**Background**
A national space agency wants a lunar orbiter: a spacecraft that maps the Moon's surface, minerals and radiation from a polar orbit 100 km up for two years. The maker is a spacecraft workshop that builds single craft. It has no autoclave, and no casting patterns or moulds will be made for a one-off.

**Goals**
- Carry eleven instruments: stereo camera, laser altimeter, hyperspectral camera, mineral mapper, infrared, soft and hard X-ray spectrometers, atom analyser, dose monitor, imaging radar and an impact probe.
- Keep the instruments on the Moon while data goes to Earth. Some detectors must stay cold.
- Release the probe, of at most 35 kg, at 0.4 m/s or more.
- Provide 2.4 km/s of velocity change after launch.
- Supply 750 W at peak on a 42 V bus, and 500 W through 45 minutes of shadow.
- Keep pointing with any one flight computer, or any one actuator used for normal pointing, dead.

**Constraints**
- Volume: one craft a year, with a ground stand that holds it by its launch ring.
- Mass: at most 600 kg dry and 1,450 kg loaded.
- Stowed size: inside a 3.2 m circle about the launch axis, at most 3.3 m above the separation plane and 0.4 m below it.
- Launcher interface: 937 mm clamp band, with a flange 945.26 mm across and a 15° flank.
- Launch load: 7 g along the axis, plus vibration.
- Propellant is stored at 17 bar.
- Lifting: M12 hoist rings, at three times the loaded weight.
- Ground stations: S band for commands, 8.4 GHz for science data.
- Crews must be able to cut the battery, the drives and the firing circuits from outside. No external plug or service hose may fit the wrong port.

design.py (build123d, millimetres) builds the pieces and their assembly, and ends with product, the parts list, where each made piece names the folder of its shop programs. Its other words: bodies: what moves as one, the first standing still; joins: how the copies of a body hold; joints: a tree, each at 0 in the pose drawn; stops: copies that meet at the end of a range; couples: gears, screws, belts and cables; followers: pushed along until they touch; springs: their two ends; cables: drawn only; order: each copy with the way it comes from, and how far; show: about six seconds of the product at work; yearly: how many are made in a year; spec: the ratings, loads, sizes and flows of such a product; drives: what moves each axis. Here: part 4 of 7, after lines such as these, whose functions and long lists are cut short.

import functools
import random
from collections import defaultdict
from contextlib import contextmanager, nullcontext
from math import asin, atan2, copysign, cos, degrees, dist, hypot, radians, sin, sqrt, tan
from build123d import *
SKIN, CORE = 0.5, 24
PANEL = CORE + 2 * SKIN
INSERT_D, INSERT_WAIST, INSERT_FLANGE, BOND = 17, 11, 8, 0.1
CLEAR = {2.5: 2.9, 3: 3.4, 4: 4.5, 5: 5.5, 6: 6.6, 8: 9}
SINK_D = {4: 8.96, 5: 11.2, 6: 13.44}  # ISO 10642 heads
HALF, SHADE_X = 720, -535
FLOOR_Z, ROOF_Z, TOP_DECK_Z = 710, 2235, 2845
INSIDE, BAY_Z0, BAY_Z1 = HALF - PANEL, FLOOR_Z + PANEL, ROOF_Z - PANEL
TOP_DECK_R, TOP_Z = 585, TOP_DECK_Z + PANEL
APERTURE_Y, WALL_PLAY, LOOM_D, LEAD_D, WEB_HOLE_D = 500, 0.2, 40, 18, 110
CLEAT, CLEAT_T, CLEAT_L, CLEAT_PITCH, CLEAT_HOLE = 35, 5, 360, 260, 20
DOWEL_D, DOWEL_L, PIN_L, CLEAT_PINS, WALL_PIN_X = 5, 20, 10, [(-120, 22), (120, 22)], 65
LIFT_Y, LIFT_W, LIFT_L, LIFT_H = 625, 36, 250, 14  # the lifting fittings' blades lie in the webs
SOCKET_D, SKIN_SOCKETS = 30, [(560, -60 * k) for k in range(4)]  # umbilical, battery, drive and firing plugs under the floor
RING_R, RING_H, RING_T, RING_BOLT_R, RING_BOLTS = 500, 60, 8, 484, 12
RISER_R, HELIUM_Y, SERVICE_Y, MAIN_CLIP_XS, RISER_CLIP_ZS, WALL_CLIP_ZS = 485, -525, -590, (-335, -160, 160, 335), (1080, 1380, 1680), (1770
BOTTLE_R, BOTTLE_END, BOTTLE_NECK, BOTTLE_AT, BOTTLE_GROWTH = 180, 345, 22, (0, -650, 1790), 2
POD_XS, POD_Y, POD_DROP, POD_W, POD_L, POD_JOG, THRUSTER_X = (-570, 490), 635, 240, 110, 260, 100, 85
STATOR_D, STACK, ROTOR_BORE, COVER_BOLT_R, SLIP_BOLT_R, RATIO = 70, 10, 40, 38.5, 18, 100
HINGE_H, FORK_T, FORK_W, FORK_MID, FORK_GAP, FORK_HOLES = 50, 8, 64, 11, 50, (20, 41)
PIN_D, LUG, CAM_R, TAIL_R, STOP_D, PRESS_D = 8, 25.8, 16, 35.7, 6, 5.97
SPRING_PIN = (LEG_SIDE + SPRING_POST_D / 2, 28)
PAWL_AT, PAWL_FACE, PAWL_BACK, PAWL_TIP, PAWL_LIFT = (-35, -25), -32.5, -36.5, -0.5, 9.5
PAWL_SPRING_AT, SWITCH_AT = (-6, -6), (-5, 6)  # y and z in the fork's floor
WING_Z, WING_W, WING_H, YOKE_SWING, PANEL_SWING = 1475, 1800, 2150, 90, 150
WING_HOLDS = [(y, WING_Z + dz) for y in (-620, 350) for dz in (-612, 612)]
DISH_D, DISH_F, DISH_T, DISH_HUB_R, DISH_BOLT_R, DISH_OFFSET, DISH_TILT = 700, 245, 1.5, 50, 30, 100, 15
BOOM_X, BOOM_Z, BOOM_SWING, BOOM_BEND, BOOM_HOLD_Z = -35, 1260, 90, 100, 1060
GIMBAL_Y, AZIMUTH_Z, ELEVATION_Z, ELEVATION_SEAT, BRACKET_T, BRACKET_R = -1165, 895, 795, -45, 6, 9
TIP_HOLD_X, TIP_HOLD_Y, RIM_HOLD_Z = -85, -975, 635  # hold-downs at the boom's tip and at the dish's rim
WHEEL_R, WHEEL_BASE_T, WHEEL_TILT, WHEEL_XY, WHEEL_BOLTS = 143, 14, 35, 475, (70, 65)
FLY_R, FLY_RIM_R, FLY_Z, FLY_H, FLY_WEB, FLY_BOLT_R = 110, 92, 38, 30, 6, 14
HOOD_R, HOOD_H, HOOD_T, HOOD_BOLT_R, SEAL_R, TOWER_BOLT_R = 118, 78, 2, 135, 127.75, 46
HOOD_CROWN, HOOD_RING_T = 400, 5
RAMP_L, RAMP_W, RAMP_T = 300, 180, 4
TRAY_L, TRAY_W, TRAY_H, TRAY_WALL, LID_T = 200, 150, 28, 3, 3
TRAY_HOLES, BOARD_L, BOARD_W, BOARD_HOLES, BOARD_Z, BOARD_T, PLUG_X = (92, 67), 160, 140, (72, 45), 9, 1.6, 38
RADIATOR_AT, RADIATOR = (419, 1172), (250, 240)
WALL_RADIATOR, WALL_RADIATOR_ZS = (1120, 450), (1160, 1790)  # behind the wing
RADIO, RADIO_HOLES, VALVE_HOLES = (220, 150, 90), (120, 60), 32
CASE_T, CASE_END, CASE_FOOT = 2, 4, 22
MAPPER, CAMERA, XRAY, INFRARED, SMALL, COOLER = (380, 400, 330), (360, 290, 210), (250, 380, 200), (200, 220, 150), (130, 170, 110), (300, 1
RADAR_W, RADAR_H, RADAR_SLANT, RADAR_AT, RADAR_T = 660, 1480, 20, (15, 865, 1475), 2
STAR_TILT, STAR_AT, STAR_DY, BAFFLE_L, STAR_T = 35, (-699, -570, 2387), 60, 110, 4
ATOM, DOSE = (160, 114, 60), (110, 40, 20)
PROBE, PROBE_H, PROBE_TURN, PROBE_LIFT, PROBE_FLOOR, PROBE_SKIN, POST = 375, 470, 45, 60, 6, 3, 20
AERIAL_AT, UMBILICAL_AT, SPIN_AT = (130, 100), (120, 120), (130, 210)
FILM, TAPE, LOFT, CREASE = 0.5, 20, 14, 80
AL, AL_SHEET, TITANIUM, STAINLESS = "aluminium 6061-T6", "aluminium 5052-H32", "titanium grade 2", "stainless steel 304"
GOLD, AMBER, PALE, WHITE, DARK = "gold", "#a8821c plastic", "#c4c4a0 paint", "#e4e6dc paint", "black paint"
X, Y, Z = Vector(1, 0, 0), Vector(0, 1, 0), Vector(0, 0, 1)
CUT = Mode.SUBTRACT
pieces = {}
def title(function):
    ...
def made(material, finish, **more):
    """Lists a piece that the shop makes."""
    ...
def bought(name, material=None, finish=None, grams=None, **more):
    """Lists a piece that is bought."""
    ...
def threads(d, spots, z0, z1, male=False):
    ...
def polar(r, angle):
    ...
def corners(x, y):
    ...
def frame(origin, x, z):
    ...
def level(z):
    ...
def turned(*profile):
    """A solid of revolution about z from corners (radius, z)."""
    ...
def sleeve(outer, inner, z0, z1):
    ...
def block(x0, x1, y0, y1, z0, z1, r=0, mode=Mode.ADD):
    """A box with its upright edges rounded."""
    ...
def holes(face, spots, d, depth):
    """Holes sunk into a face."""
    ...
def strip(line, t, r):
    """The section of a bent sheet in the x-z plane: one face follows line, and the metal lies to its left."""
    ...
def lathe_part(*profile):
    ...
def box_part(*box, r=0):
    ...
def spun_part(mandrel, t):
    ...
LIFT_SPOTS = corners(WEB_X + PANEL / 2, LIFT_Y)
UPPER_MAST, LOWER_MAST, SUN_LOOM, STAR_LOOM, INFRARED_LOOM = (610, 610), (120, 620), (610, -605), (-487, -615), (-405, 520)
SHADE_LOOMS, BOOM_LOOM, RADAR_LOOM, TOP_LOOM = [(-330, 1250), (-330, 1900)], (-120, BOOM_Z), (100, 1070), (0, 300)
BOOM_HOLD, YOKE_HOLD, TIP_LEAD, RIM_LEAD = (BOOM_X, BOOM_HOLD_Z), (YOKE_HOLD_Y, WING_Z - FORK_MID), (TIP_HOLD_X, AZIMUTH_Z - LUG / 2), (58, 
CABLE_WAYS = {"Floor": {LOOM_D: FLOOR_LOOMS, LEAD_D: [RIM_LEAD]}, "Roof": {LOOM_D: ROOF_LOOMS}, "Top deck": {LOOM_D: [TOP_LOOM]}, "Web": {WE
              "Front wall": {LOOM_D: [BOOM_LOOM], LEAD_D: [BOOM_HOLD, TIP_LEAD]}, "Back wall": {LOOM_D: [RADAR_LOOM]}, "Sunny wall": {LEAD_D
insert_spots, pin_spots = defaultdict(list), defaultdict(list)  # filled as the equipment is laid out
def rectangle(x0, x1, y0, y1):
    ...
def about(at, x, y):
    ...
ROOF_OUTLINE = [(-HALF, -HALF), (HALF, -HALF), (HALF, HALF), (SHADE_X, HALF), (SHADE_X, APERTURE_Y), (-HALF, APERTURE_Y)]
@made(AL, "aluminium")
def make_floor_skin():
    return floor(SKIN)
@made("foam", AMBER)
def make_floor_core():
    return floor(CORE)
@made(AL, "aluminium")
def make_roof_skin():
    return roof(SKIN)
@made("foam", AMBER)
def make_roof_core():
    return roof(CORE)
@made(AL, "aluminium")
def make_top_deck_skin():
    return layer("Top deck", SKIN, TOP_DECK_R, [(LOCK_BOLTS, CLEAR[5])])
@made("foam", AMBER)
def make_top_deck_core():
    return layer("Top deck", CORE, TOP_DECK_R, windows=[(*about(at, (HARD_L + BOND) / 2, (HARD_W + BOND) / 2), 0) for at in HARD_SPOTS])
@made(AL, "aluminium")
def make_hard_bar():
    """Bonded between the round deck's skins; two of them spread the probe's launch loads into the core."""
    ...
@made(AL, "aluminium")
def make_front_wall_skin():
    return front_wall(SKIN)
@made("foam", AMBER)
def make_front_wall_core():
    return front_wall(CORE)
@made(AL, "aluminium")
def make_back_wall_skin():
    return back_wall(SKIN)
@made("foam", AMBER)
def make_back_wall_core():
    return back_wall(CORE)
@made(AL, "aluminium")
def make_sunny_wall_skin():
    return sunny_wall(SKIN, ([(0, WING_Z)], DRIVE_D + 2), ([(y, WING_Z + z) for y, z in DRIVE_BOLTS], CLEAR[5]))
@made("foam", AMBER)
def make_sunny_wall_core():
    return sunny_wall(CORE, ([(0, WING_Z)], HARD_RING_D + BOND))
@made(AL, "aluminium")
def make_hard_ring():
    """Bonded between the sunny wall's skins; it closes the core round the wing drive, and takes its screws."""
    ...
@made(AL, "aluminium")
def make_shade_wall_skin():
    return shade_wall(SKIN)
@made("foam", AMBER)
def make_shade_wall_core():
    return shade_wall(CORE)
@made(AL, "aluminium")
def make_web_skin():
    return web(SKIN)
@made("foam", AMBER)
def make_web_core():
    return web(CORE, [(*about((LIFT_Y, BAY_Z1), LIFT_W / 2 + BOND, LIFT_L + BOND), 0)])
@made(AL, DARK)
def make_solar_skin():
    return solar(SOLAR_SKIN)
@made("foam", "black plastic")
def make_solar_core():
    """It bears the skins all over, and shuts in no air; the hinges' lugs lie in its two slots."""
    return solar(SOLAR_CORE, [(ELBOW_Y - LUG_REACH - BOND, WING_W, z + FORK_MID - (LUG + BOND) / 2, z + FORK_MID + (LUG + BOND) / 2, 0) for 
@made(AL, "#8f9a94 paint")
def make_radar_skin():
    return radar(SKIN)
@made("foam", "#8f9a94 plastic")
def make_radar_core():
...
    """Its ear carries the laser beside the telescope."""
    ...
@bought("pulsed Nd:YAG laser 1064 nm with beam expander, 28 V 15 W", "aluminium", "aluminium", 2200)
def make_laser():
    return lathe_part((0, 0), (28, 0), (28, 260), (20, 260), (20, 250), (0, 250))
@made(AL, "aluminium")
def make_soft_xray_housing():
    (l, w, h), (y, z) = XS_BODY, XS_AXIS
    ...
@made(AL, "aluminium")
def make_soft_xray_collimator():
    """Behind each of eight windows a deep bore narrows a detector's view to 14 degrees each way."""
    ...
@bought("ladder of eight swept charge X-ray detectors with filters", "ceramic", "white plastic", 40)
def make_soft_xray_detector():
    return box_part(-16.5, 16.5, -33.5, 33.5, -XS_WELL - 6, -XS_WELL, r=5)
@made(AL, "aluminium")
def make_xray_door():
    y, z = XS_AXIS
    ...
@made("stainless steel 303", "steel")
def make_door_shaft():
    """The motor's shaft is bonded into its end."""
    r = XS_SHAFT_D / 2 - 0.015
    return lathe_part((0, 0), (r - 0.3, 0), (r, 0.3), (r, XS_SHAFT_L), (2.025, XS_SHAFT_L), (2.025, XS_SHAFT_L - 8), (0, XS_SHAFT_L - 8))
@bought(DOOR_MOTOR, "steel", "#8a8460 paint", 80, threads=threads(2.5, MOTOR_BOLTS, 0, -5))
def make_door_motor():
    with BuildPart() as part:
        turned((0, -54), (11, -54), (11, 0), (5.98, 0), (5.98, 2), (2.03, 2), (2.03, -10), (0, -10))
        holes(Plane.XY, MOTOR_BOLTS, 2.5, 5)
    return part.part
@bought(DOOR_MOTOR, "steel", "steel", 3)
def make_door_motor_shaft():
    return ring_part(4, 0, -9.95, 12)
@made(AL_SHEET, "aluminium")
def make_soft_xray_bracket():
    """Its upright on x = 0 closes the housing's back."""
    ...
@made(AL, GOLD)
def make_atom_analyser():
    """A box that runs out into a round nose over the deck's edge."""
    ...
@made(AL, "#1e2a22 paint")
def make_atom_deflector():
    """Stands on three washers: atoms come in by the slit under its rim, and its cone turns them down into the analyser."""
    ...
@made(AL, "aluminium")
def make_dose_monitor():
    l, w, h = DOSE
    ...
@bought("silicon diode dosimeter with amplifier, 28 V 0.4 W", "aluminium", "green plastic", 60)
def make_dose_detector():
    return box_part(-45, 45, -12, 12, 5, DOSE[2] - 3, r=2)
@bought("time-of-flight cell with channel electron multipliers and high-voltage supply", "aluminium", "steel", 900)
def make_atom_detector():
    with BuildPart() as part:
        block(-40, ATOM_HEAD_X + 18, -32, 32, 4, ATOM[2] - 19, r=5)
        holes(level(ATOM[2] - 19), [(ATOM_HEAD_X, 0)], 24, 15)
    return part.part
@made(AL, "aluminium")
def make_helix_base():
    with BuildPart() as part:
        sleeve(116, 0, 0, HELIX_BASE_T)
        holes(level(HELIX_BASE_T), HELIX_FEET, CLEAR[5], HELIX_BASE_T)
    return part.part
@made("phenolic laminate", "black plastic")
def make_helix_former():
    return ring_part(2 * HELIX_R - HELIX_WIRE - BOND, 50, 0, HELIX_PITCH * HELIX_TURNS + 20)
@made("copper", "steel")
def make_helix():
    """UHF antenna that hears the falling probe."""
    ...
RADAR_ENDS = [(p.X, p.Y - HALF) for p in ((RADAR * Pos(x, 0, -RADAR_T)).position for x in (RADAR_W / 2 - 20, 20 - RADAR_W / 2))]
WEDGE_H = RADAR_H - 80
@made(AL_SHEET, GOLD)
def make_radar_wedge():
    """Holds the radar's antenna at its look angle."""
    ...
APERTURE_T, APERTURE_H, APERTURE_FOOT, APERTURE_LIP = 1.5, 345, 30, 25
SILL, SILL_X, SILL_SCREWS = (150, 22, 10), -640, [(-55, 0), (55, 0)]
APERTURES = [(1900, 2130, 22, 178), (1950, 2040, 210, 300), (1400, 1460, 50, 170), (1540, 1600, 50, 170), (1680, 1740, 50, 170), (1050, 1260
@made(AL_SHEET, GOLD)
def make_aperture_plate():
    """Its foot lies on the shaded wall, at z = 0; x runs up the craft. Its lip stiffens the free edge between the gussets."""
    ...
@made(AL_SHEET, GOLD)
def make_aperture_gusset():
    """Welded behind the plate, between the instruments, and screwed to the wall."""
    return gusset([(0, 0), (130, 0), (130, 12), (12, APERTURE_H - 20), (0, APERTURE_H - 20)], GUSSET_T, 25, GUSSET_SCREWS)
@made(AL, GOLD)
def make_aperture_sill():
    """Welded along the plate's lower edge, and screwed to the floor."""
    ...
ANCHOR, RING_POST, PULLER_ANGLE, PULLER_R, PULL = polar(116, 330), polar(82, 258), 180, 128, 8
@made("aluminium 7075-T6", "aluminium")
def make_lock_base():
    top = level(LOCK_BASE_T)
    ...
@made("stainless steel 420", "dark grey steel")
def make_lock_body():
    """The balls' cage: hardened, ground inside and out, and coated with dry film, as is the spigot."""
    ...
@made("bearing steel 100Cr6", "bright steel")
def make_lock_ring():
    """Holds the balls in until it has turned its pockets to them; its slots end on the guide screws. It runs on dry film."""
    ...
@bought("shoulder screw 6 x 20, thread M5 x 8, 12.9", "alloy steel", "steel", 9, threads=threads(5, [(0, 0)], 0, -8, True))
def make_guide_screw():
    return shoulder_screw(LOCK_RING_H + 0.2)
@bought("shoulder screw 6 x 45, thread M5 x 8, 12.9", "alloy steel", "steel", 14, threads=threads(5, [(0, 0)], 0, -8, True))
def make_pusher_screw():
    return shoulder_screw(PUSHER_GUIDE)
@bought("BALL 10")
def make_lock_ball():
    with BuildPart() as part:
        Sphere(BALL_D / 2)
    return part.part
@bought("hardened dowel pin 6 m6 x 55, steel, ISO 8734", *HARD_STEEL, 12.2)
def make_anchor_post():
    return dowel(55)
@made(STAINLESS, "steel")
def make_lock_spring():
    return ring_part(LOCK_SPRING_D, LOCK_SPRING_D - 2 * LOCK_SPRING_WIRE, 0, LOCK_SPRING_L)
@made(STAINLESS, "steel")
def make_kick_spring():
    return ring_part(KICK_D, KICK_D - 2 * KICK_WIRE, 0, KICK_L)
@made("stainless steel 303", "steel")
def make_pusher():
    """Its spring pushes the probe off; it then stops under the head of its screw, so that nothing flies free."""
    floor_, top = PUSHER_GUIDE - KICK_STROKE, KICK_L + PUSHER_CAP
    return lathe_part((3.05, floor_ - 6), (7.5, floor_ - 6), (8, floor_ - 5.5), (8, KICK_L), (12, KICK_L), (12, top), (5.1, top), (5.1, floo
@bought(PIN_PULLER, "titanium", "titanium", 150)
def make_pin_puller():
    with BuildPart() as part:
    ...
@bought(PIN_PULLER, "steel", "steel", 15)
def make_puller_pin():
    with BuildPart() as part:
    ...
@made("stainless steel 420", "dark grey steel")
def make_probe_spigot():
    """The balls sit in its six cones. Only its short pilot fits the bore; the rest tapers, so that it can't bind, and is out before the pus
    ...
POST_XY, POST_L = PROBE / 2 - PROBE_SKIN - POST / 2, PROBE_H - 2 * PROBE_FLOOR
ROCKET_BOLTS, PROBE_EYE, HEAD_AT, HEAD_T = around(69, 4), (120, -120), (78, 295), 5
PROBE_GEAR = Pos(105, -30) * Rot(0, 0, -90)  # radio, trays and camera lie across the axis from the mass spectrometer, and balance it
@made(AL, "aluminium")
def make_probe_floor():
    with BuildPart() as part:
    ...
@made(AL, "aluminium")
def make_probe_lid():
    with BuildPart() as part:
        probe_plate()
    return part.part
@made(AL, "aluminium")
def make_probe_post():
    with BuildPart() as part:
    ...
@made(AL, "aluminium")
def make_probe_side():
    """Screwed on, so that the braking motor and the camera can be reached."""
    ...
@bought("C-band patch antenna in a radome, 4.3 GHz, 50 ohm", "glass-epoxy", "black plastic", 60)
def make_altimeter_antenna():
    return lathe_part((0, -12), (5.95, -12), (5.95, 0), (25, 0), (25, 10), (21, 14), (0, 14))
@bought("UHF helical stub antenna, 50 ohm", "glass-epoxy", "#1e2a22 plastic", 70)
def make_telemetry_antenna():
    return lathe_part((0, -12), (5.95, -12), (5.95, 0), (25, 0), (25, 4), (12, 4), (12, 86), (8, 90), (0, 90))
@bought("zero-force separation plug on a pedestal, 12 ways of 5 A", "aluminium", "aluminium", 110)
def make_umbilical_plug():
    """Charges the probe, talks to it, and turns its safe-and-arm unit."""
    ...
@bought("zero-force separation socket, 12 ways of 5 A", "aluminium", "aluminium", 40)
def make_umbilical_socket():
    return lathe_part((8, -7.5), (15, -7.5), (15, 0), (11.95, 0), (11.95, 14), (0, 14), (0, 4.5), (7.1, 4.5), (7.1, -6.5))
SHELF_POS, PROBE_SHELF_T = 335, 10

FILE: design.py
@made(AL, "aluminium")
def make_probe_shelf():
    """Bonded between the posts; the radio stands on it and the trays hang under it, each with room for its plugs."""
    inner = PROBE / 2 - PROBE_SKIN - BOND
    with BuildPart() as part:
        block(-inner, inner, -inner, inner, 0, PROBE_SHELF_T)
        for x, y in corners(POST_XY, POST_XY):
            block(x - POST / 2 - BOND, x + POST / 2 + BOND, y - POST / 2 - BOND, y + POST / 2 + BOND, 0, PROBE_SHELF_T, mode=CUT)
        holes(level(PROBE_SHELF_T), [PROBE_GEAR * Pos(spot) for spot in corners(*RADIO_HOLES) + corners(*TRAY_HOLES)], 5, PROBE_SHELF_T)
        block(-160, 0, -150, 150, 0, PROBE_SHELF_T, r=12, mode=CUT)
    return part.part


HEAD_X = SMALL[1] / 2 + 2 * HEAD_T


@made(AL_SHEET, "aluminium")
def make_spectrometer_bracket():
    """Bonded to the probe's side at x = 0; the mass spectrometer stands on it at z = 0."""
    with BuildPart() as part:
        extrude(strip([(HEAD_X + SMALL[1] / 2, 0), (0, 0), (0, -90)], HEAD_T, HEAD_T + 1), SMALL[0] / 2 + CASE_FOOT, both=True)
        holes(Plane.XY, [(HEAD_X + y, x) for x, y in case_feet(SMALL)], 5, HEAD_T)
    return part.part


@bought("quadrupole mass analyser with ion source and multiplier, 28 V 25 W", "stainless steel", "steel", 2500)
def make_mass_analyser():
    return box_part(HEAD_X - 70, HEAD_X + 78, -45, 45, 0, 70, r=8)


ROCKET_THROAT, ROCKET_LIP, THROAT_SEAT_R = Vector(8, -6), Vector(27, -36), 24  # radius and height at both ends of the exit cone
THROAT_END = ROCKET_THROAT + (ROCKET_LIP - ROCKET_THROAT) * 0.6


@made(TITANIUM, "titanium")
def make_rocket_nozzle():
    """Aft closure of the probe's braking motor; it fires down through the spigot."""
    with BuildPart() as part:
        turned((50, 12), (52.9, 12), (52.9, 6), (76, 6), (76, 0), (30, 0), (30, ROCKET_LIP.Y), ROCKET_LIP, THROAT_END, (THROAT_SEAT_R, THROAT_END.Y), (THROAT_SEAT_R, 6), (50, 6))
        holes(level(6), ROCKET_BOLTS, CLEAR[5], 6)
    return part.part


@made("phenolic laminate", "black plastic")
def make_throat_insert():
    """Chars, and keeps the flame off the titanium; the chamber's pressure holds it on its shoulder."""
    r = THROAT_SEAT_R - BOND / 2
    return lathe_part((r, 6), (r, THROAT_END.Y + 0.5), (r - 0.5, THROAT_END.Y), THROAT_END, ROCKET_THROAT, (ROCKET_THROAT.X, -2), (r - 2, 6))


ROCKET, ROCKET_T = [(8, 0), *[(23 + 30 * sin(radians(a)), 30 - 30 * cos(radians(a))) for a in range(0, 91, 10)], (53, 150)], 2


@made(TITANIUM, "titanium")
def make_rocket_case():
    """Taken out through a side to be cast with propellant."""
    return spun_part(ROCKET, ROCKET_T)


@made(TITANIUM, "titanium")
def make_igniter_boss():
    return lathe_part((5, -ROCKET_T), (7.95, -ROCKET_T), (7.95, 0), (13, 0), (13, 10), (5, 10))


@bought("rocket igniter, lit through its bulkhead, sealed M10, M12 head", "stainless steel", "steel", 45, threads=threads(10, [(0, 0)], 0, -12, True) + threads(12, [(0, 0)], 7, 18, True))
def make_igniter():
    with BuildPart() as part:
        with BuildSketch():
            RegularPolygon(8.5, 6, major_radius=False)
        extrude(amount=7)
        sleeve(10, 0, -12, 0)
        sleeve(12, 0, 7, 18)
    return part.part


SAFE_ARM_H = 55


@bought("safe-and-arm unit with initiator, M12: a rotor, turned at 28 V, bars the fire path and shorts the leads; fires at 3.5 A in 10 ms", "stainless steel", "steel", 350, threads=threads(12, [(0, 0)], 7, 18))
def make_safe_arm_unit():
    """The orbiter turns it to armed just before the release."""
    return lathe_part((6, 7), (10, 7), (10, 20), (25, 20), (25, SAFE_ARM_H), (0, SAFE_ARM_H), (0, 19), (6, 19))


WEIGHT, LID_WEIGHTS, FLOOR_WEIGHT = (40, 105, 20), [(116, -91), (116, 17)], (98, 41)
SPIN_MOTOR_L = 73


@made(STAINLESS, "steel")
def make_balance_weight():
    """Two under the lid and one on the floor, trimmed on the spin table, bring the centre of mass and a principal axis onto the thrust line."""
    return box_part(*about((0, 0), WEIGHT[0] / 2, WEIGHT[1] / 2), 0, WEIGHT[2])


@bought("solid spin motor 40 N s with initiator, M12 nozzle boss, fires at 3.5 A in 10 ms", "stainless steel", "steel", 130, threads=threads(12, [(0, 0)], -PROBE_SKIN, 10, True))
def make_spin_motor():
    """Two fire through opposite sides as a couple, and spin the probe to 90 rpm before it brakes."""
    return lathe_part((0, -SPIN_MOTOR_L), (12, -SPIN_MOTOR_L), (12, -PROBE_SKIN), (6, -PROBE_SKIN), (6, 10), (4, 10), (1.5, 0), (0, 0))


@bought("ISO4035 M12")
def make_spin_motor_nut():
    with BuildPart() as part:
        with BuildSketch():
            RegularPolygon(9, 6, major_radius=False)
            Circle(6, mode=CUT)
        extrude(amount=6)
    return part.part


@bought("sealed plunger separation switch, two poles, 8 mm barrel, for a 6 mm plate", "stainless steel", "steel", 25)
def make_probe_switch():
    """A pusher holds it open to the end of its stroke, so that the firing relay stays dead until the probe is clear."""
    return plunger_switch(PROBE_FLOOR)


@bought("circular socket, 12 ways of 5 A, key D, M14 coupling, bonded in a 12 mm hole", "aluminium", "nickel", 20, threads=coupling(14, True))
def make_arming_socket():
    """The probe's three firing lines pass through it."""
    return lathe_part((0, -12), (5.95, -12), (5.95, 0), (11, 0), (11, 3), (7, 3), (7, 17), (0, 17))


@bought("shorting plug for a circular socket, key D, M14 coupling", "aluminium", "red paint", 20, threads=coupling(14))
def make_shorting_plug():
    """Shorts the initiators and leaves their feeds open; it is changed for an arming plug on the pad."""
    return circular_plug(14)


# ---------------------------------------------------------------- blankets: creased cloth, made of flat facets
def cloth(points, facets):
    """A sheet of the blankets' thickness on a net of triangles, which run counter-clockwise seen from outside."""
    normals = defaultdict(Vector)
    for a, b, c in facets:
        normal = (points[b] - points[a]).cross(points[c] - points[a]).normalized()
        for k, p, q in ((a, b, c), (b, c, a), (c, a, b)):
            normals[k] += normal * (points[p] - points[k]).get_angle(points[q] - points[k])
    outer = {k: points[k] + normal.normalized() * FILM for k, normal in normals.items()}
    sides = {side for facet in facets for side in sides_of(facet)}
    skins = [[skin[k] for k in facet] for facet in facets for skin in (points, outer)]
    hems = [hem for a, b in sides if (b, a) not in sides for hem in ((points[a], points[b], outer[b]), (points[a], outer[b], outer[a]))]
    with BuildPart() as part:
        add(Solid(Shell([Face(Wire.make_polygon(corners_)) for corners_ in skins + hems])).fix(), clean=False)
    blanket = part.part
    blanket.net = points, facets  # the form's face
    return blanket


def sides_of(loop):
    return list(zip(loop, [*loop[1:], loop[0]]))


def spaced(a, b, pitch):
    """Points from a to b, both included."""
    count = max(1, round(dist(a[:2], b[:2]) / pitch))
    return [tuple(p + (q - p) * k / count for p, q in zip(a, b)) for k in range(count + 1)]


def gap(p, a, b):
    """How far a point lies from a straight seam."""
    dx, dy = b[0] - a[0], b[1] - a[1]
    t = min(1, max(0, ((p[0] - a[0]) * dx + (p[1] - a[1]) * dy) / (dx * dx + dy * dy)))
    return hypot(a[0] + t * dx - p[0], a[1] + t * dy - p[1])


def within(p, box, margin=0):
    return box[0] - margin < p[0] < box[1] + margin and box[2] - margin < p[1] < box[3] + margin


def triangles(points, seams):
    """Delaunay triangles on the points; seams are halved until each is a side."""
    far, circles, known = [(-1e5, -1e5), (1e5, -1e5), (0, 1e5)], {}, {}
    spot = lambda k: far[k] if k < 0 else points[k]

    def enter(a, b, c):
        (ax, ay), (bx, by), (cx, cy) = spot(a)[:2], spot(b)[:2], spot(c)[:2]
        bx, by, cx, cy = bx - ax, by - ay, cx - ax, cy - ay
        twice, bb, cc = 2 * (bx * cy - by * cx), bx * bx + by * by, cx * cx + cy * cy
        x, y = (cy * bb - by * cc) / twice, (bx * cc - cx * bb) / twice
        circles[a, b, c] = ax + x, ay + y, hypot(x, y) - 1e-6

    def insert(k):
        x, y = points[k][:2]
        broken = [facet for facet, (cx, cy, r) in circles.items() if hypot(x - cx, y - cy) < r]
        rim = [side for facet in broken for side in sides_of(facet)]
        for facet in broken:
            del circles[facet]
        for a, b in rim:
            if (b, a) not in rim:
                enter(a, b, k)

    enter(-3, -2, -1)
    for k in range(len(points)):
        insert(k)
    while missing := [seam for sides in [{side for facet in circles for side in sides_of(facet)}] for seam in seams if seam not in sides]:
        for a, b in missing:
            points.append(tuple((p + q) / 2 for p, q in zip(points[a], points[b])))
            insert(len(points) - 1)
            seams = [seam for seam in seams if seam != (a, b)] + [(a, len(points) - 1), (len(points) - 1, b)]
    return [facet for facet in circles if min(facet) >= 0]


def rim(box, z, margin=0):
    """A level seam round a rectangle (x0, x1, y0, y1)."""
    return sides_of([(x, y, z) for x, y in rectangle(box[0] - margin, box[1] + margin, box[2] - margin, box[3] + margin)])


def quilt(seed, box, windows=(), seams=(), pads=(), folds=(), loft=LOFT, pitch=CREASE, border=None, covers=None):
    """A blanket that is taped down on z = 0 round its border and puffs up between.

    windows (x0, x1, y0, y1) lie open; seams (from, to) hold their height; pads (box, height, skirt) lift it over
    what stands beneath; folds (from, to) are its long ridges, among which short ones are scattered.
    covers says where the cloth lies, if not all over the box.
    """
    chance, points, links = random.Random(seed), [], []
    covers = covers or (lambda p: within(p, box) and not any(within(p, window) for window in windows))

    def height(x, y):
        return max([loft] + [top - (top - loft) * max(0, pad[0] - x, x - pad[1], pad[2] - y, y - pad[3]) / skirt for pad, top, skirt in pads])

    def number(point):
        if not any(dist(point[:2], other[:2]) < 0.01 for other in points):
            points.append(point)
        return min(range(len(points)), key=lambda k: dist(point[:2], points[k][:2]))

    def scatter(x, y, lift, room):
        if covers((x, y)) and all(gap((x, y), a, b) > 0.4 * pitch for a, b in seams) and all(dist((x, y), p[:2]) > room for p in points):
            points.append((x, y, height(x, y) + lift))

    seams = [*(border or rim(box, 0) + rim(box, 0, -TAPE)), *seams]
    for a, b in seams:
        run = [number(point) for point in spaced(a, b, 1.3 * pitch)]
        links += zip(run, run[1:])
    area, short = (box[1] - box[0]) * (box[3] - box[2]), []
    for _ in range(round(area / (4 * pitch) ** 2)):
        x, y, (dx, dy) = chance.uniform(*box[:2]), chance.uniform(*box[2:]), polar(chance.uniform(1, 2) * pitch, chance.uniform(0, 180))
        short.append(((x - dx, y - dy), (x + dx, y + dy)))
    for a, b in [*folds, *short]:
        ridge, (dx, dy) = spaced(a, b, pitch), polar(0.33 * pitch, degrees(atan2(b[1] - a[1], b[0] - a[0])) + 90)
        for k, (x, y) in enumerate(ridge):
            swell = sin(radians(180 * (k + 0.5) / len(ridge))) * chance.uniform(0.4, 0.6) * loft
            for side, lift in ((0, swell), (-1, -swell / 2), (1, -swell / 2)):
                scatter(x + side * dx, y + side * dy, lift, 0.28 * pitch)
    for _ in range(round(6 * area / pitch ** 2)):
        scatter(chance.uniform(*box[:2]), chance.uniform(*box[2:]), chance.uniform(-0.5, 0.5) * loft, 0.7 * pitch)
    facets = triangles(points, links)
    middle = lambda facet: [sum(points[k][i] for k in facet) / 3 for i in (0, 1)]
    return cloth([Vector(p) for p in points], [facet for facet in facets if covers(middle(facet))])


def taped(windows):
    return [seam for window in windows for seam in rim(window, 0)]


def wrap(seed, rows, closed=True):
    """A blanket through rows of points that go counter-clockwise about z, upward and then inward.

    Each row comes with how far its points billow out; rows that billow also wander along their way.
    """
    chance, points, facets = random.Random(seed), {}, []
    count = len(rows[0][0])
    for j, (row, billow) in enumerate(rows):
        for i, point in enumerate(row):
            loose = billow and (closed or 0 < i < count - 1)
            p, along = Vector(point), Vector(row[(i + 1) % count]) - Vector(row[i - 1])
            up = Vector(rows[j + 1][0][i]) - Vector(rows[j - 1][0][i]) if loose else None
            points[i, j] = p + along * chance.uniform(-0.13, 0.13) + up * chance.uniform(-0.11, 0.11) + along.cross(up).normalized() * chance.uniform(0, billow) if loose else p
    for j in range(len(rows) - 1):
        for i in range(count if closed else count - 1):
            a, b, c, d = (i, j), ((i + 1) % count, j), ((i + 1) % count, j + 1), (i, j + 1)
            facets += [(a, b, c), (a, c, d)] if chance.random() < 0.5 else [(a, b, d), (b, c, d)]
    return cloth(points, facets)


def oblong(x, y, z, across, along):
    """A row of points round a rectangle."""
    return [(*p, z) for (a, b), count in zip(sides_of(corners(x, y)), (across, along) * 2) for p in spaced(a, b, dist(a, b) / count)[:-1]]


BLANKET, BUS_ZS = "fabric", (FLOOR_Z, ROOF_Z)


@made(BLANKET, GOLD)
def make_front_blanket():
    """Three sheets, seamed beside the bulge of the helium bottle; open at the radiator, the boom's hinge and its hold-downs."""
    low, high = (BOOM_LOW + root + copysign(TRESTLE_FOOT + 2, root) for root in TRESTLE_ROOTS)
    windows = [about(RADIATOR_AT, RADIATOR[0] / 2 + 1, RADIATOR[1] / 2 + 1), (-145, 40, BOOM_Z - 45, BOOM_Z + 45), about(BOOM_HOLD, 36, 36), (TIP_HOLD_X + 28 - TRESTLE_W, TIP_HOLD_X + 32, low, high)]
    ends, seam_x, seam_z = (BOTTLE_AT[2] - BOTTLE_END + BOTTLE_R, 2020), 205, 1490
    bulge = [side for r, h in ((183, 6), (160, 45), (120, 85), (71, 112))
             for side in sides_of([(polar(r, a)[0], z + polar(r, a)[1], h) for z, start in zip(ends, (180, 0)) for a in range(start, start + 181, 30)])]
    seams = [((s * seam_x, seam_z, 2), end) for s in (-1, 1) for end in ((s * (HALF - 2 * TAPE), seam_z, 2), (s * seam_x, ROOF_Z - 2 * TAPE, 2))]
    fan = [((BOOM_X + x, 800 + y), (BOOM_X + 4.5 * x, 800 + 4.5 * y)) for x, y in (polar(130, a) for a in (2, 20, 50, 135, 158, 174))]
    folds = [((-680, 1180), (-180, 1150)), ((250, 1590), (670, 1760)), ((250, 1545), (680, 1600)), ((-420, 1560), (-440, 2170)), ((580, 1350), (620, 2150)), *fan]
    return quilt(1, (-HALF, HALF, *BUS_ZS), windows, taped(windows) + bulge + [((0, ends[0], 125), (0, ends[1], 125))] + seams, [((-71, 71, ends[0] - 71, ends[1] + 71), 120, 60)], folds)


@made(BLANKET, GOLD)
def make_back_blanket():
    """Open round the radar's wedge; x runs along -x."""
    window = (-RADAR_ENDS[1][0] - 57, 57 - RADAR_ENDS[0][0], RADAR_AT[2] - WEDGE_H / 2 - 2, RADAR_AT[2] + WEDGE_H / 2 + 2)
    folds = [((x, 780), (x + dx, 2180)) for x, dx in ((-520, 20), (-630, -15), (380, 25))]
    return quilt(2, (-HALF, -SHADE_X, *BUS_ZS), [window], taped([window]), folds=folds, loft=20)


@made(BLANKET, GOLD)
def make_wedge_blanket():
    """Hangs in folds on the wedge's tall side."""
    return quilt(16, (10, RADAR_ENDS[1][1] - 4, -WEDGE_H / 2, WEDGE_H / 2), folds=[((x, -600), (x + dx, 600)) for x, dx in ((80, 15), (170, -15))], loft=20, pitch=0.9 * CREASE)


@made(BLANKET, "black plastic")
def make_sunny_blanket():
    windows = [about((0, WING_Z), 70, 70), *[about(at, 36, 36) for at in (YOKE_HOLD, *WING_HOLDS)],
               *[about((0, z), WALL_RADIATOR[0] / 2 + 1, WALL_RADIATOR[1] / 2 + 1) for z in WALL_RADIATOR_ZS]]
    return quilt(3, (-HALF, HALF, *BUS_ZS), windows, taped(windows), pitch=1.5 * CREASE)


# The shaded instruments, as (y, z) on their wall
MAPPER_AT, CAMERA_AT, SCOPE_AT, XRAY_AT, SOFT_XRAY_AT, CAMERA_BOX_AT = (100, 1993), (345, 1570), (210, 1155), (290, 890), (435, 2015), (-110, 1570)
LEDGE, TENT_H = HALF + SHADE_X, 195


@made(BLANKET, GOLD)
def make_instrument_blanket():
    """A tent from deck to deck over the shaded instruments; x runs along -y. The cooler and the fins stand out of it."""
    x0, x1, (z0, z1) = 2 - APERTURE_Y, HALF, BUS_ZS
    cooler = about((-MAPPER_AT[0] - COOLER_Y - COOLER_POST / 2, MAPPER_AT[1]), (COOLER[1] + COOLER_POST) / 2 + 6, COOLER[0] / 2 + CASE_FOOT + 4)
    fins = about((-XRAY_AT[0], XRAY_AT[1]), FIN_L / 2 + 3, 116)
    mapper, edge = about((-MAPPER_AT[0], MAPPER_AT[1]), MAPPER[1] / 2 + 10, MAPPER[0] / 2 + 8), APERTURE_H - LEDGE - 4
    outer = [(x0, z0, 0), (x1, z0, 0), (x1, z1, 0), (x0, z1, 0)]
    inner = [(x0, z1 - TAPE, 0), (x1 - TAPE, z1 - TAPE, 0), (x1 - TAPE, z0 + TAPE, 0), (x0, z0 + TAPE, 0)]
    mouth = [inner[3], (x0, fins[2] - 20, edge), (x0, mapper[3], edge), inner[0]]
    border = [side for line in (outer, inner, mouth, (outer[0], inner[3]), (outer[3], inner[0])) for side in zip(line, line[1:])]
    pads = [((x0, *mapper[1:]), 165, 260), ((x0, 400, 1330, 1780), 178, 280), ((x0, 600, 1000, 1650), 145, 100), ((x0, 600, 820, 1000), 130, 90)]
    crest, lip = [(610, 810, 115), (610, 1250, 140), (600, 1690, 170)], [(x + 15, y, z) for x, y, z in mouth[1:3]]
    return quilt(4, (x0, x1, z0, z1), [cooler, fins], rim(cooler, TENT_H) + rim(fins, TENT_H) + rim(fins, TENT_H - 1, 5) + rim(mapper, 165) + [lip, *zip(crest, crest[1:])], pads, border=border, pitch=1.2 * CREASE)


@made(BLANKET, GOLD)
def make_cooler_blanket():
    """Hides the mapper's warm roof from the cooler's open underside."""
    with BuildPart() as part:
        block(*about((0, COOLER_Y), MAPPER[0] / 2 - 5, COOLER[1] / 2 + 60), 0, FILM)
        holes(level(FILM), [(x, y + COOLER_Y) for x, y in case_feet(COOLER)] + GRATING_SCREWS, 14, FILM)
        holes(level(FILM), [COLD_FINGER], 28, FILM)
    return part.part


@made(BLANKET, GOLD)
def make_aperture_blanket():
    """x runs down the craft."""
    windows, box = [(-z1, -z0, y0, y1) for z0, z1, y0, y1 in APERTURES], (5 - BAY_Z1, -BAY_Z0 - SILL[2] - 1, 9, APERTURE_H - 4)
    border = rim(box, 0) + [((box[0] + TAPE, box[3] - TAPE, 0), (box[1] - TAPE, box[3] - TAPE, 0))]
    return quilt(5, box, windows, taped(windows), loft=10, pitch=0.7 * CREASE, border=border)


@made(BLANKET, GOLD)
def make_corner_blanket():
    """The shaded wall's strip beside the apertures; x runs along -y."""
    return quilt(6, (-HALF, -APERTURE_Y - APERTURE_FOOT - 2, BAY_Z0 + SMALL[2] + 5, ROOF_Z), pitch=0.8 * CREASE)


@made(BLANKET, "#8f9a94 plastic")
def make_radar_shield():
    """Germanium-coated film, which lets the radar through and keeps the Sun out."""
    folds = [((-230, y), (0, y - 130)) for y in (330, 40)] + [((230, y), (30, y - 120)) for y in (330, 40)]
    return quilt(7, about((0, 0), RADAR_W / 2, RADAR_H / 2), folds=folds, loft=9, pitch=1.2 * CREASE)


PROBE_SIDE, ARMING_AT = (-PROBE / 2, PROBE / 2, 0, PROBE_H), (-AERIAL_AT[0], AERIAL_AT[1])


def side_blanket(seed, *windows):
    return quilt(seed, PROBE_SIDE, windows, taped(windows), loft=10, pitch=0.75 * CREASE)


@made(BLANKET, GOLD)
def make_probe_blanket():
    return side_blanket(8, about(ARMING_AT, 16, 16), about(SPIN_AT, 16, 16))


@made(BLANKET, GOLD)
def make_altimeter_blanket():
    return side_blanket(20, about(AERIAL_AT, 26, 26), about(SPIN_AT, 16, 16))


@made(BLANKET, GOLD)
def make_telemetry_blanket():
    return side_blanket(21, about((-AERIAL_AT[0], AERIAL_AT[1]), 26, 26))


@made(BLANKET, GOLD)
def make_probe_head_blanket():
    """Bags the mass spectrometer, with a window for its inlet."""
    x, z, w = -HEAD_AT[0], HEAD_AT[1], SMALL[0] / 2 + CASE_FOOT
    head, top = (x - w - 4, x + w + 4, z - 14, z + SMALL[2] + 6), HEAD_X + SMALL[1] / 2 + 6
    inlet, skirt = about((x, z + 30), 14, 14), (*head[:2], 95, z - 50)
    return quilt(9, PROBE_SIDE, [inlet], rim(head, top) + rim(inlet, top + 14) + rim(skirt, 120), [(skirt, 126, 60), (head, top + 6, 1)], loft=12, pitch=0.7 * CREASE,
                 border=rim(PROBE_SIDE, 0) + rim(PROBE_SIDE, 0, -10))


@made(BLANKET, GOLD)
def make_probe_top_blanket():
    return quilt(10, about((0, 0), PROBE / 2, PROBE / 2), loft=10, pitch=0.75 * CREASE)


# The drum's wrap: height, shift along x, radii toward +-x, -y and +y, and billow of each row
DRUM_ROWS = [(ROOF_Z, -25, 555, 600, 540, 0), (ROOF_Z, -25, 545, 590, 530, 0), (2290, -28, 535, 572, 522, 12), (2350, -30, 525, 552, 508, 18), (2410, -30, 512, 526, 492, 18),
             (2475, -15, 488, 493, 478, 16), *[(z, 0, r, r, r, billow) for z, r, billow in ((2540, 468, 16), (2610, 467, 14), (2680, 467, 14), (2745, 470, 12), (2790, 484, 10),
                                                                                         (2815, 520, 6), (2828, 588, 5), (2850, 596, 8), (TOP_Z - 1, 590, 0))]]


def drum_row(row, side, margin=0):
    z, shift, across, front, back, _ = row
    return [(shift + side * polar(across + margin, a)[0], side * (0.6 + polar((back if side > 0 else front) + margin, a)[1]), z) for a in (180 * k / 22 for k in range(23))]


def drum_wrap(seed, side):
    return wrap(seed, [(drum_row(row, side), row[-1]) for row in DRUM_ROWS], closed=False)

@made(BLANKET, GOLD)
def make_drum_front_blanket():
    return drum_wrap(11, -1)


@made(BLANKET, GOLD)
def make_drum_back_blanket():
    return drum_wrap(12, 1)


@made(BLANKET, GOLD)
def make_thruster_blanket():
    """A bag over a thruster bracket, taped to its crown."""
    x, y = POD_W / 2, POD_L / 2
    sizes = [(x + 30, y + 6, 1, 0), (x + 27, y + 7, 50, 9), (x + 24, y + 8, 105, 12), (x + 22, y + 8, 160, 12), (x + 19, y + 7, 205, 9), (x + 12, y + 5, POD_DROP - 4, 0), (x + 1, y + 1, POD_DROP, 0), (x - 17, y - 10, POD_DROP, 0)]
    return wrap(13, [(oblong(a, b, z, 3, 5), billow) for a, b, z, billow in sizes])


@made(BLANKET, GOLD)
def make_star_blanket():
    """Taped to the star sensors' face plate at z = 0."""
    x, y = STAR_FACE
    sizes = [(x + 3, y + 3, -192, 0), (x + 3, y + 3, -145, 10), (x + 3, y + 3, -95, 12), (x + 3, y + 3, -45, 10), (x + 2, y + 2, 0, 0), (34, STAR_DY + 34, 0, 0)]
    return wrap(14, [(oblong(a, b, z, 5, 5), billow) for a, b, z, billow in sizes])


@made(BLANKET, GOLD)
def make_dish_blanket():
    """A pleated cap on the dish's back, whose hub is at z = 0; it is taped to the top of the bracket's foot."""
    foot, window = ([(x + shift, y, BRACKET_T) for x, y, _ in oblong(half, across, 0, 8, 8)] for shift, half, across in ((-10, 60, 46), (-28, 34, 37)))
    angles = [225 + 360 * k / len(foot) for k in range(len(foot))]
    rows = [(DISH_D / 2 + 6, -DISH_DEPTH - 4, 0, 0), (342, -90, 8, 10), (285, -44, 8, 16), (205, -12, 3, 10), (135, -2, 0, 6)]  # radius, height, billow, pleat
    return wrap(15, [([(*polar(r, a), z + pleat * (k % 2)) for k, a in enumerate(angles)], billow) for r, z, billow, pleat in rows] + [(foot, 0), (window, 0)])


def deck_blanket(seed, outline, *openings):
    """Taped down round its outline and its openings, which are sketches with straight sides."""
    with BuildSketch() as plan:
        add(outline)
        add(list(openings), mode=CUT)
    hems, box = [(tuple(edge @ 0), tuple(edge @ 1)) for edge in plan.edges()], plan.sketch.bounding_box()
    crossings = lambda p: sum((a[1] > p[1]) != (b[1] > p[1]) and p[0] < a[0] + (b[0] - a[0]) * (p[1] - a[1]) / (b[1] - a[1]) for a, b in hems)
    return quilt(seed, (box.min.X, box.max.X, box.min.Y, box.max.Y), loft=9, pitch=0.8 * CREASE, border=hems, covers=lambda p: crossings(p) % 2)


def patch(x0, x1, y0, y1):
    return Pos((x0 + x1) / 2, (y0 + y1) / 2) * Rectangle(x1 - x0, y1 - y0)


def ring_cut(at, r, sides=12):
    return Pos(at) * RegularPolygon(r, sides, major_radius=False)


# What stands on the decks
INFRARED_AT, HYPERSPECTRAL_AT, SUN_SENSOR_AT = (-405, 600), (-630, 610), (610, -650)
ATOM_AT, ION_AT, DOSE_AT, HELIX_AT = (-520, 0), (-355, -190), (330, -260), (0, 400)
UMBILICAL_ON = tuple(Vector(UMBILICAL_AT).rotate(Axis.Z, PROBE_TURN))[:2]


def footprint(at, size):
    return patch(*about(at, size[0] / 2 + CASE_FOOT + 1, size[1] / 2 + 1))


@made(BLANKET, GOLD)
def make_roof_blanket():
    skirt = Polygon(*[p[:2] for side in (1, -1) for p in drum_row(DRUM_ROWS[0], side, 2)[:-1]], align=None)
    star = patch(-HALF, STAR_AT[0] + STAR_HEEL + STAR_FOOT + 1, -HALF - 1, STAR_AT[1] + STAR_W / 2 + CHEEK_FOOT + 1)
    sun = patch(*about(SUN_SENSOR_AT, 41, 21)), patch(*about(SUN_LOOM, 8, 26))
    return deck_blanket(17, Polygon(*ROOF_OUTLINE, align=None), skirt, star, *sun, footprint(INFRARED_AT, INFRARED), ring_cut(UPPER_MAST, 59), *[patch(*about(at, LIFT_W / 2 + 2, LIFT_W / 2 + 2)) for at in LIFT_SPOTS])


@made(BLANKET, GOLD)
def make_floor_blanket():
    """y runs along -y."""
    pods = [patch(*about((x, s * (POD_Y + 10)), POD_L / 2 + 8, POD_W / 2 + 42)) for x in POD_XS for s in (-1, 1)]
    fill = patch(-CHECK_X - 20, CHECK_X + 20, 0, 18 - SERVICE_Y), patch(BRANCH_X - 20, BRANCH_X + 20, -FILL_Y - 18, 0)
    rest, sockets = patch(-REST_W / 2 - 1, RIM_LEAD[0] + 12, -RIM_LEAD[1] - 12, HALF + 1), [ring_cut((x, -y), SOCKET_D / 2 + 6, 8) for x, y in SKIN_SOCKETS]
    return deck_blanket(18, Rectangle(2 * HALF, 2 * HALF), ring_cut((0, 0), RING_R + 1, 36), *fill, rest, *sockets, ring_cut((LOWER_MAST[0], -LOWER_MAST[1]), 59), *pods)


@made(BLANKET, GOLD)
def make_top_deck_blanket():
    return deck_blanket(19, RegularPolygon(TOP_DECK_R, 48), ring_cut((0, 0), 126), patch(-PULLER_R - 51, 0, -31, 31), patch(-TOP_DECK_R - 10, ATOM_AT[0] + ATOM[0] / 2 + 1, -82, 82),
                        footprint(ION_AT, SMALL), patch(*about(DOSE_AT, DOSE[0] / 2 + 15, DOSE[1] / 2 + 1)), ring_cut(HELIX_AT, 59), ring_cut(TOP_LOOM, LOOM_D / 2, 8), patch(*about(UMBILICAL_ON, 41, 21)))


@made(BLANKET, "aluminium")
def make_engine_blanket():
    """Closes the engine's deck; its inner edge lies far behind the heat shield."""
    with BuildPart() as part:
        sleeve(860, 336, 0, FILM)
        holes(level(FILM), SEPARATION_LEADS + SHIELD_SCREWS[6:], 10, FILM)
    return part.part


# ---------------------------------------------------------------- screws and nuts
HEAD_D, KEY = {2.5: 4.5, 3: 5.5, 4: 7, 5: 8.5, 6: 10, 8: 13}, {2.5: 2, 3: 2.5, 4: 3, 5: 4, 6: 5, 8: 6}


def socket(z, key, depth):
    with BuildSketch(level(z)) as plan:
        RegularPolygon(key / 2, 6, major_radius=False)
    extrude(plan.sketch, -depth, mode=CUT)


@functools.cache
def make_screw(d, length):
    with BuildPart() as part:
        turned((0, -length), (d / 2, -length), (d / 2, 0), (HEAD_D[d] / 2, 0), (HEAD_D[d] / 2, d), (0, d))
        socket(d, KEY[d], d / 2)
    return part.part


@functools.cache
def make_countersunk_screw(d, length):
    with BuildPart() as part:
        turned((0, -length), (d / 2, -length), (d / 2, (d - SINK_D[d]) / 2), (SINK_D[d] / 2, 0), (0, 0))
        socket(0, max(2.5, KEY[d] - 1), 0.4 * d)
    return part.part


@bought("ISO4026 M3x4")
def make_set_screw():
    with BuildPart() as part:
        turned((0, -4), (1, -4), (1.5, -3.5), (1.5, 0), (0, 0))
        socket(0, 1.5, 2)
    return part.part


def lock_nut(d, across, body, high):
    with BuildPart() as part:
        with BuildSketch():
            RegularPolygon(across / 2, 6, major_radius=False)
            Circle(d / 2, mode=CUT)
        extrude(amount=body)
        turned((d / 2, body), (0.47 * across, body), (0.4 * across, high), (d / 2, high))
    return part.part


@bought("ISO7040 M6")
def make_stud_nut():
    return lock_nut(6, 10, 5.2, 7)


# ---------------------------------------------------------------- layout: every copy, in the order of assembly
# Rings are riveted to the cylinder as well as pinned and bonded; the rivets aren't drawn
places, bodies, panels = defaultdict(list), defaultdict(list, bus=[]), {}
joins, joints, drives, couples, stops, springs, followers, order = [], [], [], [], [], [], [], []
benches, carriers, HERE, FLIP = [order], ["bus"], Location(), Rot(180, 0, 0)


def point(at, *p):
    return [round(c, 3) for c in (at * Pos(*p)).position]


def heading(at, way):
    return [round(c, 6) for c in (at * Pos(way)).position - at.position]


def copy(name, at):
    places[name].append(at)
    bodies[carriers[-1]].append(f"{name}-{len(places[name])}")
    return bodies[carriers[-1]][-1]


def step(copies, at, way, travel, **more):
    """way is given in the frame at."""
    benches[-1].append({"put": copies, "from": heading(at, way), "travel": travel, **more})


def put(make, at, way=Z, travel=60, **fixed):
    """One copy in a step of its own; glue=, weld= or press= name what it is joined to."""
    name = copy(title(make), at)
    step([name], at, way, travel)
    joins.extend([name, other, how] for how, others in fixed.items() for other in ([others] if isinstance(others, str) else others))
    return name


def put_all(make, at, spots, way=Z, travel=60, **fixed):
    """Copies that don't touch each other, in one step."""
    names = [copy(title(make), at * Pos(spot)) for spot in spots]
    step(names, at, way, travel)
    joins.extend([name, other, how] for name in names for how, other in fixed.items())
    return names


def put_round(make, at, count, place=HERE, travel=60, **fixed):
    """Copies that are evenly spaced about the frame's z, in one step."""
    names = [copy(title(make), at * Rot(0, 0, 360 * k / count) * place) for k in range(count)]
    step(names, at, Z, travel)
    joins.extend([name, other, how] for name in names for how, other in fixed.items())
    return names


def put_unit(at, parts, way=Z, travel=60, turns={}):
    """The parts (function, body) of one bought unit; turns says how far a body stands turned."""
    names = []
    for make, carrier in parts:
        with body(carrier):
            names.append(copy(title(make), at * Rot(0, 0, turns.get(carrier, 0))))
    step(names, at, way, travel)
    return names

def screws(d, length, at, spots, z=0, sunk=False, **way_in):
    """Their heads bear on the height z of the frame."""
    name = f"{'Countersunk screw' if sunk else 'Screw'} M{d}x{length}"
    pieces[name] = {"bought": f"{'ISO10642' if sunk else 'ISO4762'} M{d}x{length}"}
    step([copy(name, at * Pos(x, y, z)) for x, y in spots], at, Z, length + 2, **way_in)


@contextmanager
def body(name):
    carriers.append(name)
    yield
    carriers.pop()


@contextmanager
def group(name, at, way=Z, travel=60):
    """What is built aside and then put in as one."""
    benches.append([])
    yield
    name = f"{name} {1 + sum(entry.get('group', '').rpartition(' ')[0] == name for entry in order)}"
    order.append({"group": name, "steps": benches.pop()})
    step(["@" + name], at, way, travel)


def joint(name, kind, on, moves, at, axis, **more):
    joints.append({"name": name, "type": kind, "on": on, "moves": moves, "at": point(at, 0, 0, 0), "axis": heading(at, axis), **more})


def sandwich(panel, make_skin, make_core, at, make_face_skin=None, skin=SKIN, hard=()):
    """Gives its two skins, the one on the frame's z = 0 first. hard: the function and the spot of each hard point between them."""
    first = put(make_skin, at)
    core = put(make_core, at * Pos(0, 0, skin), glue=first)
    panels[panel] = at, core
    hard_points = [put(make, at * Pos(*spot, skin), glue=[first, core]) for make, spot in hard]
    second = put(make_face_skin or make_skin, at * Pos(0, 0, PANEL - skin), glue=[core, *hard_points])
    for d, spots in CABLE_WAYS.get(panel, {}).items():
        put_all({LEAD_D: make_lead_liner, LOOM_D: make_loom_liner, WEB_HOLE_D: make_web_liner}[d], at * Pos(0, 0, PANEL), spots, travel=PANEL + 2, glue=core)
    return first, second


def inserts(panel, at, spots, make=make_tapped_insert, travel=PANEL + 2):
    """Potted into a panel from the face that the frame stands on."""
    home, core = panels[panel]
    insert_spots[panel] += [tuple(point(home.inverse() * at, x, y, 0)[:2]) for x, y in spots]
    return put_all(make, at, spots, travel=travel, glue=core)


def bolt_through(panel, at, spots, length=35):
    inserts(panel, at, spots, make_through_insert)
    screws(6, length, at, spots, sunk=True)


@contextmanager
def mounted_on(panel, at, spots, foot, length):
    """What is put inside stands on a panel, held by M5 screws through a foot of that thickness."""
    inserts(panel, at, spots)
    yield
    screws(5, length, at, spots, foot)


def mount(make, panel, at, spots, foot, length, travel=60):
    with mounted_on(panel, at, spots, foot, length):
        return put(make, at, travel=travel)


def on_floor(x, y):
    return Pos(x, y, BAY_Z0)


def under_floor(x, y):
    return frame((x, y, FLOOR_Z), Y, -Z)


def on_roof(x, y):
    return Pos(x, y, ROOF_Z)


def on_top(x, y):
    return Pos(x, y, TOP_Z)


def inside(wall, along, z):
    """A frame on a wall's inner face, with its y upward."""
    inward = INWARD[wall]
    return frame((along, -INSIDE * inward.Y, z) if inward.Y else (INSIDE if inward.X < 0 else SHADE_X + PANEL, along, z), Z.cross(inward), inward)


def outside(wall, along, z):
    return inside(wall, along, z) * Pos(0, 0, -PANEL) * Rot(0, 180, 0)


def on_shade(y, z):
    """An instrument's frame: it stands on the shaded wall and looks along +y."""
    return frame((SHADE_X, y, z), Z, -X)


INWARD = {"Front wall": Y, "Back wall": -Y, "Sunny wall": -X, "Shade wall": X}
CLEAT_SPOTS = {"Front wall": (0, 460), "Back wall": (0, 460), "Sunny wall": (-400, 400), "Shade wall": (-400, 440)}
CORNER_CLEAT_ZS = (1100, 1850)
cleats = defaultdict(list)


def cleat(wall, origin, up, panel, base):
    """Pinned and bonded to base, the skin of a panel that looks along up; the wall is screwed to it, and dowelled to those on the floor."""
    at = frame(origin, INWARD[wall].cross(up), up)
    back = at * frame((0, CLEAT_T, CLEAT_HOLE), X, Y)
    cleats[wall].append((at, panel))
    angle = put(make_cleat, at, glue=base)
    put_all(make_locating_pin, at * Pos(0, 0, CLEAT_T - PIN_L), CLEAT_PINS, travel=12, glue=angle)
    pin_spots[panel] += [tuple(point(panels[panel][0].inverse() * at, x, y, 0)[:2]) for x, y in CLEAT_PINS]
    put_all(make_anchor_nut, back, CLEAT_NUTS, travel=12, glue=angle)
    if panel == "Floor":
        put(make_wall_dowel, back * Pos(WALL_PIN_X, 0, -DOWEL_L), -Z, 25, glue=angle)


def deck_cleats(panel, z, up, base):
    for wall, spots in CLEAT_SPOTS.items():
        for along in spots:
            cleat(wall, inside(wall, along, z).position, up, panel, base)


def corner_cleats(wall, base):
    for side in ("Sunny wall", "Shade wall"):
        for z in CORNER_CLEAT_ZS:
            cleat(side, inside(side, -INSIDE * INWARD[wall].Y, z).position, INWARD[wall], wall, base)


def close_wall(wall):
    face = outside(wall, 0, 0)
    spot = lambda at, x: point(face.inverse() * at, x, 0, CLEAT_HOLE)[:2]
    bolt_through(wall, face, [spot(at, x) for at, _ in cleats[wall] for x, _ in CLEAT_NUTS], 40)
    inserts(wall, face, [spot(at, WALL_PIN_X) for at, panel in cleats[wall] if panel == "Floor"], make_dowel_bush)


# ---- joints and boxes that come more than once
def actuator(name, at, fixed, moving, turn=0, **more):
    """A stepper behind a strain wave reducer; it drives the joint of that name."""
    spinner, back = name + " rotor", at * FLIP
    with body(fixed):
        housing = put(make_drive_housing, at)
        _, output, wave = put_unit(at, [(make_reducer_housing, fixed), (make_reducer_output, moving), (make_reducer_input, spinner)], turns={moving: turn})
        screws(4, 16, at, REDUCER_BOLTS, 7)
        coil = put(make_stepper_stator, at * Pos(0, 0, STATOR_Z), -Z, glue=housing)
        with body(spinner):
            hub = put(make_rotor_hub, at, -Z)
            screws(3, 8, back, INPUT_BOLTS, -HUB_FLOOR)
            magnets = put(make_stepper_rotor, at * Pos(0, 0, STATOR_Z), -Z, glue=hub)
        with body(moving):
            tube = put(make_cable_tube, at, travel=95, glue=output)
            put(make_encoder_ring, at, -Z, glue=tube)
        with group("drive cover", at, -Z):
            cover = put(make_drive_cover, at)
            put(make_encoder_reader, at, glue=cover)
            put(make_lead_bush, at * Pos(LEAD_HOLE), -Z, 10, glue=cover)
        screws(3, 12, back, COVER_BOLTS, -SLIP_Z)
        joins.append([put_unit(at, [(make_slip_ring_stator, fixed), (make_slip_ring_rotor, moving)], -Z)[1], tube, "glue"])
        screws(3, 8, back, SLIP_BOLTS, 3 - SLIP_Z)
    joint(name, "hinge", fixed, moving, at, Z, **more)
    joint(spinner, "hinge", fixed, spinner, at, Z)
    couples.append({"follows": spinner, "drive": name, "ratio": -RATIO, "between": [wave, output], "unit": True})
    drives.append({"joint": name, "by": [coil, magnets], "rated": 24, "peak": 29, "speed": 10})


def fork(at, length):
    """A hinge's fixed half with its latch, screwed down; gives its stop pin, and its pawl's joint and copy."""
    fixed, floor_, count = carriers[-1], at * frame((FORK_FLOOR, 0, 0), Y, X), 1 + len(places[title(make_hinge_fork)])
    latch, button, seat = f"latch {count}", f"latch switch {count}", floor_ * Pos(*PAWL_SPRING_AT, -SPRING_SEAT)
    with group("fork", at, X):
        cheeks = put(make_hinge_fork, at)
        switch, plunger = put_unit(floor_ * Pos(SWITCH_AT), [(make_latch_switch, fixed), (make_switch_plunger, button)])
        springs.append({"copy": put(make_pawl_spring, seat), "from": [fixed, point(seat, 0, 0, 0)], "to": [latch, point(seat, 0, 0, PAWL_SPRING_L)]})
        with body(latch):
            pawl = put(make_latch_pawl, at, X)
        put(make_pawl_spacer, at * Pos(PAWL_AT), X)
        stop, _ = put_all(make_fork_pin, at * Pos(0, 0, CHEEK_Z0 - FORK_T + 0.5), [STOP_PIN, PAWL_AT], travel=70, press=cheeks)
    screws(5, length, floor_, FORK_BOLTS)
    joins.append([switch, cheeks, "glue"])
    joint(latch, "hinge", fixed, latch, at * Pos(PAWL_AT), Z, range=[0, PAWL_LIFT])
    joint(button, "slide", fixed, button, floor_ * Pos(SWITCH_AT), Z, range=[-SWITCH_TRAVEL, 0])
    stops.append({"joint": latch, "at": 0, "between": [pawl, cheeks]})
    return stop, latch, pawl, button, plunger


def knuckle(make, at, fixed, way=-Y, travel=170, **bond):
    """A hinge's moving half, with its spring; gives the lug and the spring."""
    with group("knuckle", at, way, travel):
        lug_ = put(make, at, **bond)
        for side in (at, at * FLIP):
            put(make_hinge_bush, side * Pos(0, 0, LUG / 2), press=lug_)
        with body(fixed):
            put(make_spring_arbor, at)
            spring = put(make_hinge_spring, at)
        put(make_spring_post, at * Pos(SPRING_PIN), press=lug_)
    return lug_, spring


def pin_hinge(name, at, fixed, moving, swing, fork_parts, knuckle_parts, **way_in):
    (stop, latch, pawl, button, plunger), (lug_, spring) = fork_parts, knuckle_parts
    with body(fixed):
        step([copy(title(make_hinge_pin), at)], at, Z, 75, **way_in)
        put(make_pin_clip, at * Pos(0, 0, CLIP_Z + 0.025) * Rot(0, 0, 90), -X, 20)
    stops.append({"joint": name, "at": swing, "between": [lug_, stop]})
    followers.append({"joint": latch, "between": [pawl, lug_], "toward": -1})
    followers.append({"joint": button, "between": [plunger, pawl], "toward": 1})
    springs.append({"copy": spring, "from": [fixed, point(at, COIL_TIPS[0])], "to": [moving, point(at, COIL_TIPS[1])]})


def hold_down(panel, at, moving, post=False):
    """Gives the stud, which leaves with what it holds, and the nut that lets it go."""
    with mounted_on(panel, at, HOLD_BOLTS, 5 + post * POST_H, 95 if post else 16):
        if post:
            put(make_hold_down_post, at, travel=80)
        return put_unit(at * Pos(0, 0, post * POST_H), [(make_panel_stud if post else make_arm_stud, moving), (make_separation_nut, "bus")])


def hold_on_bracket(at, moving, length):
    """A hold-down that is screwed to a bracket."""
    put_unit(at, [(make_arm_stud, moving), (make_separation_nut, "bus")])
    screws(5, length, at, HOLD_BOLTS, 5)


def tighten(at, make=make_hold_down_washer):
    put(make, at, travel=20)
    put(make_stud_nut, at * Pos(0, 0, 2), travel=20)


def wheel(number, panel, at):
    name, centre = f"wheel {number}", at * RAMP_SEAT * Pos(0, 0, WHEEL_BASE_T)
    under, bearing = centre * FLIP, [(make_bearing_outer, "bus"), (make_bearing_inner, f"wheel {number}")]
    with mounted_on(panel, at, RAMP_FEET, RAMP_T, 14), group("reaction wheel", at, travel=250):
        tower, retainer = put(make_wheel_tower, centre), centre * Pos(0, 0, BEARING_ZS[1] + 8)
        put_unit(centre * Pos(0, 0, BEARING_ZS[1]), bearing)
        put(make_bearing_retainer, retainer)
        screws(4, 12, retainer, RETAINER_BOLTS, RETAINER_T, sunk=True)
        coil = put(make_wheel_stator, centre * Pos(0, 0, WHEEL_STATOR_Z + STACK), glue=tower)
        with body(name):
            spindle = put(make_wheel_spindle, centre)
            magnets = put(make_wheel_rotor, centre * Pos(0, 0, WHEEL_STATOR_Z + STACK), glue=spindle)
            put(make_bearing_spacer, centre, -Z)
        put(make_wave_spring, centre * Pos(0, 0, BEARING_ZS[0] + 8), -Z)
        put_unit(centre * Pos(0, 0, BEARING_ZS[0]), bearing, -Z)
        with body(name):
            put(make_spindle_washer, centre, -Z)
            screws(5, 16, under, [(0, 0)], WASHER_T - BEARING_ZS[0], sunk=True)
        base = put(make_wheel_base, centre, -Z)
        screws(5, 14, centre, TOWER_BOLTS, TOWER_FLANGE)
        put(make_wheel_connector, centre * Pos(WHEEL_PLUG), glue=base)
        put(make_pinch_off_tube, centre * Pos(WHEEL_PORT), glue=base)
        with body(name):
            put(make_flywheel, centre)
            screws(5, 16, centre, FLY_BOLTS, FLY_Z + FLY_H)
        put(make_wheel_seal, centre * Pos(0, 0, -0.65), travel=90)
        put(make_wheel_cover, centre * Pos(0, 0, HOOD_H) * FLIP, -Z, 90)
        put(make_cover_ring, centre * Pos(0, 0, HOOD_T), travel=100)
        screws(4, 16, centre, HOOD_BOLTS, HOOD_T + HOOD_RING_T)
        step([copy(title(make_wheel_bracket), at)], centre, -Z, 60)
        screws(5, 12, under, corners(*WHEEL_BOLTS), WHEEL_BASE_T + RAMP_T)
    joint(name, "hinge", "bus", name, centre, Z)
    drives.append({"joint": name, "by": [coil, magnets], "rated": 0.14, "peak": 0.15, "speed": 4300 * 6})


def trays(at, *boards):
    with group("box", at, travel=100):
        for k, make in enumerate(boards):
            tray = at * Pos(0, 0, k * TRAY_H)
            put(make_tray, tray)
            put(make, tray * Pos(0, 0, BOARD_Z))
            screws(3, 6, tray, BOARD_SCREWS, BOARD_Z + BOARD_T)
        put(make_tray_lid, at * Pos(0, 0, len(boards) * TRAY_H))
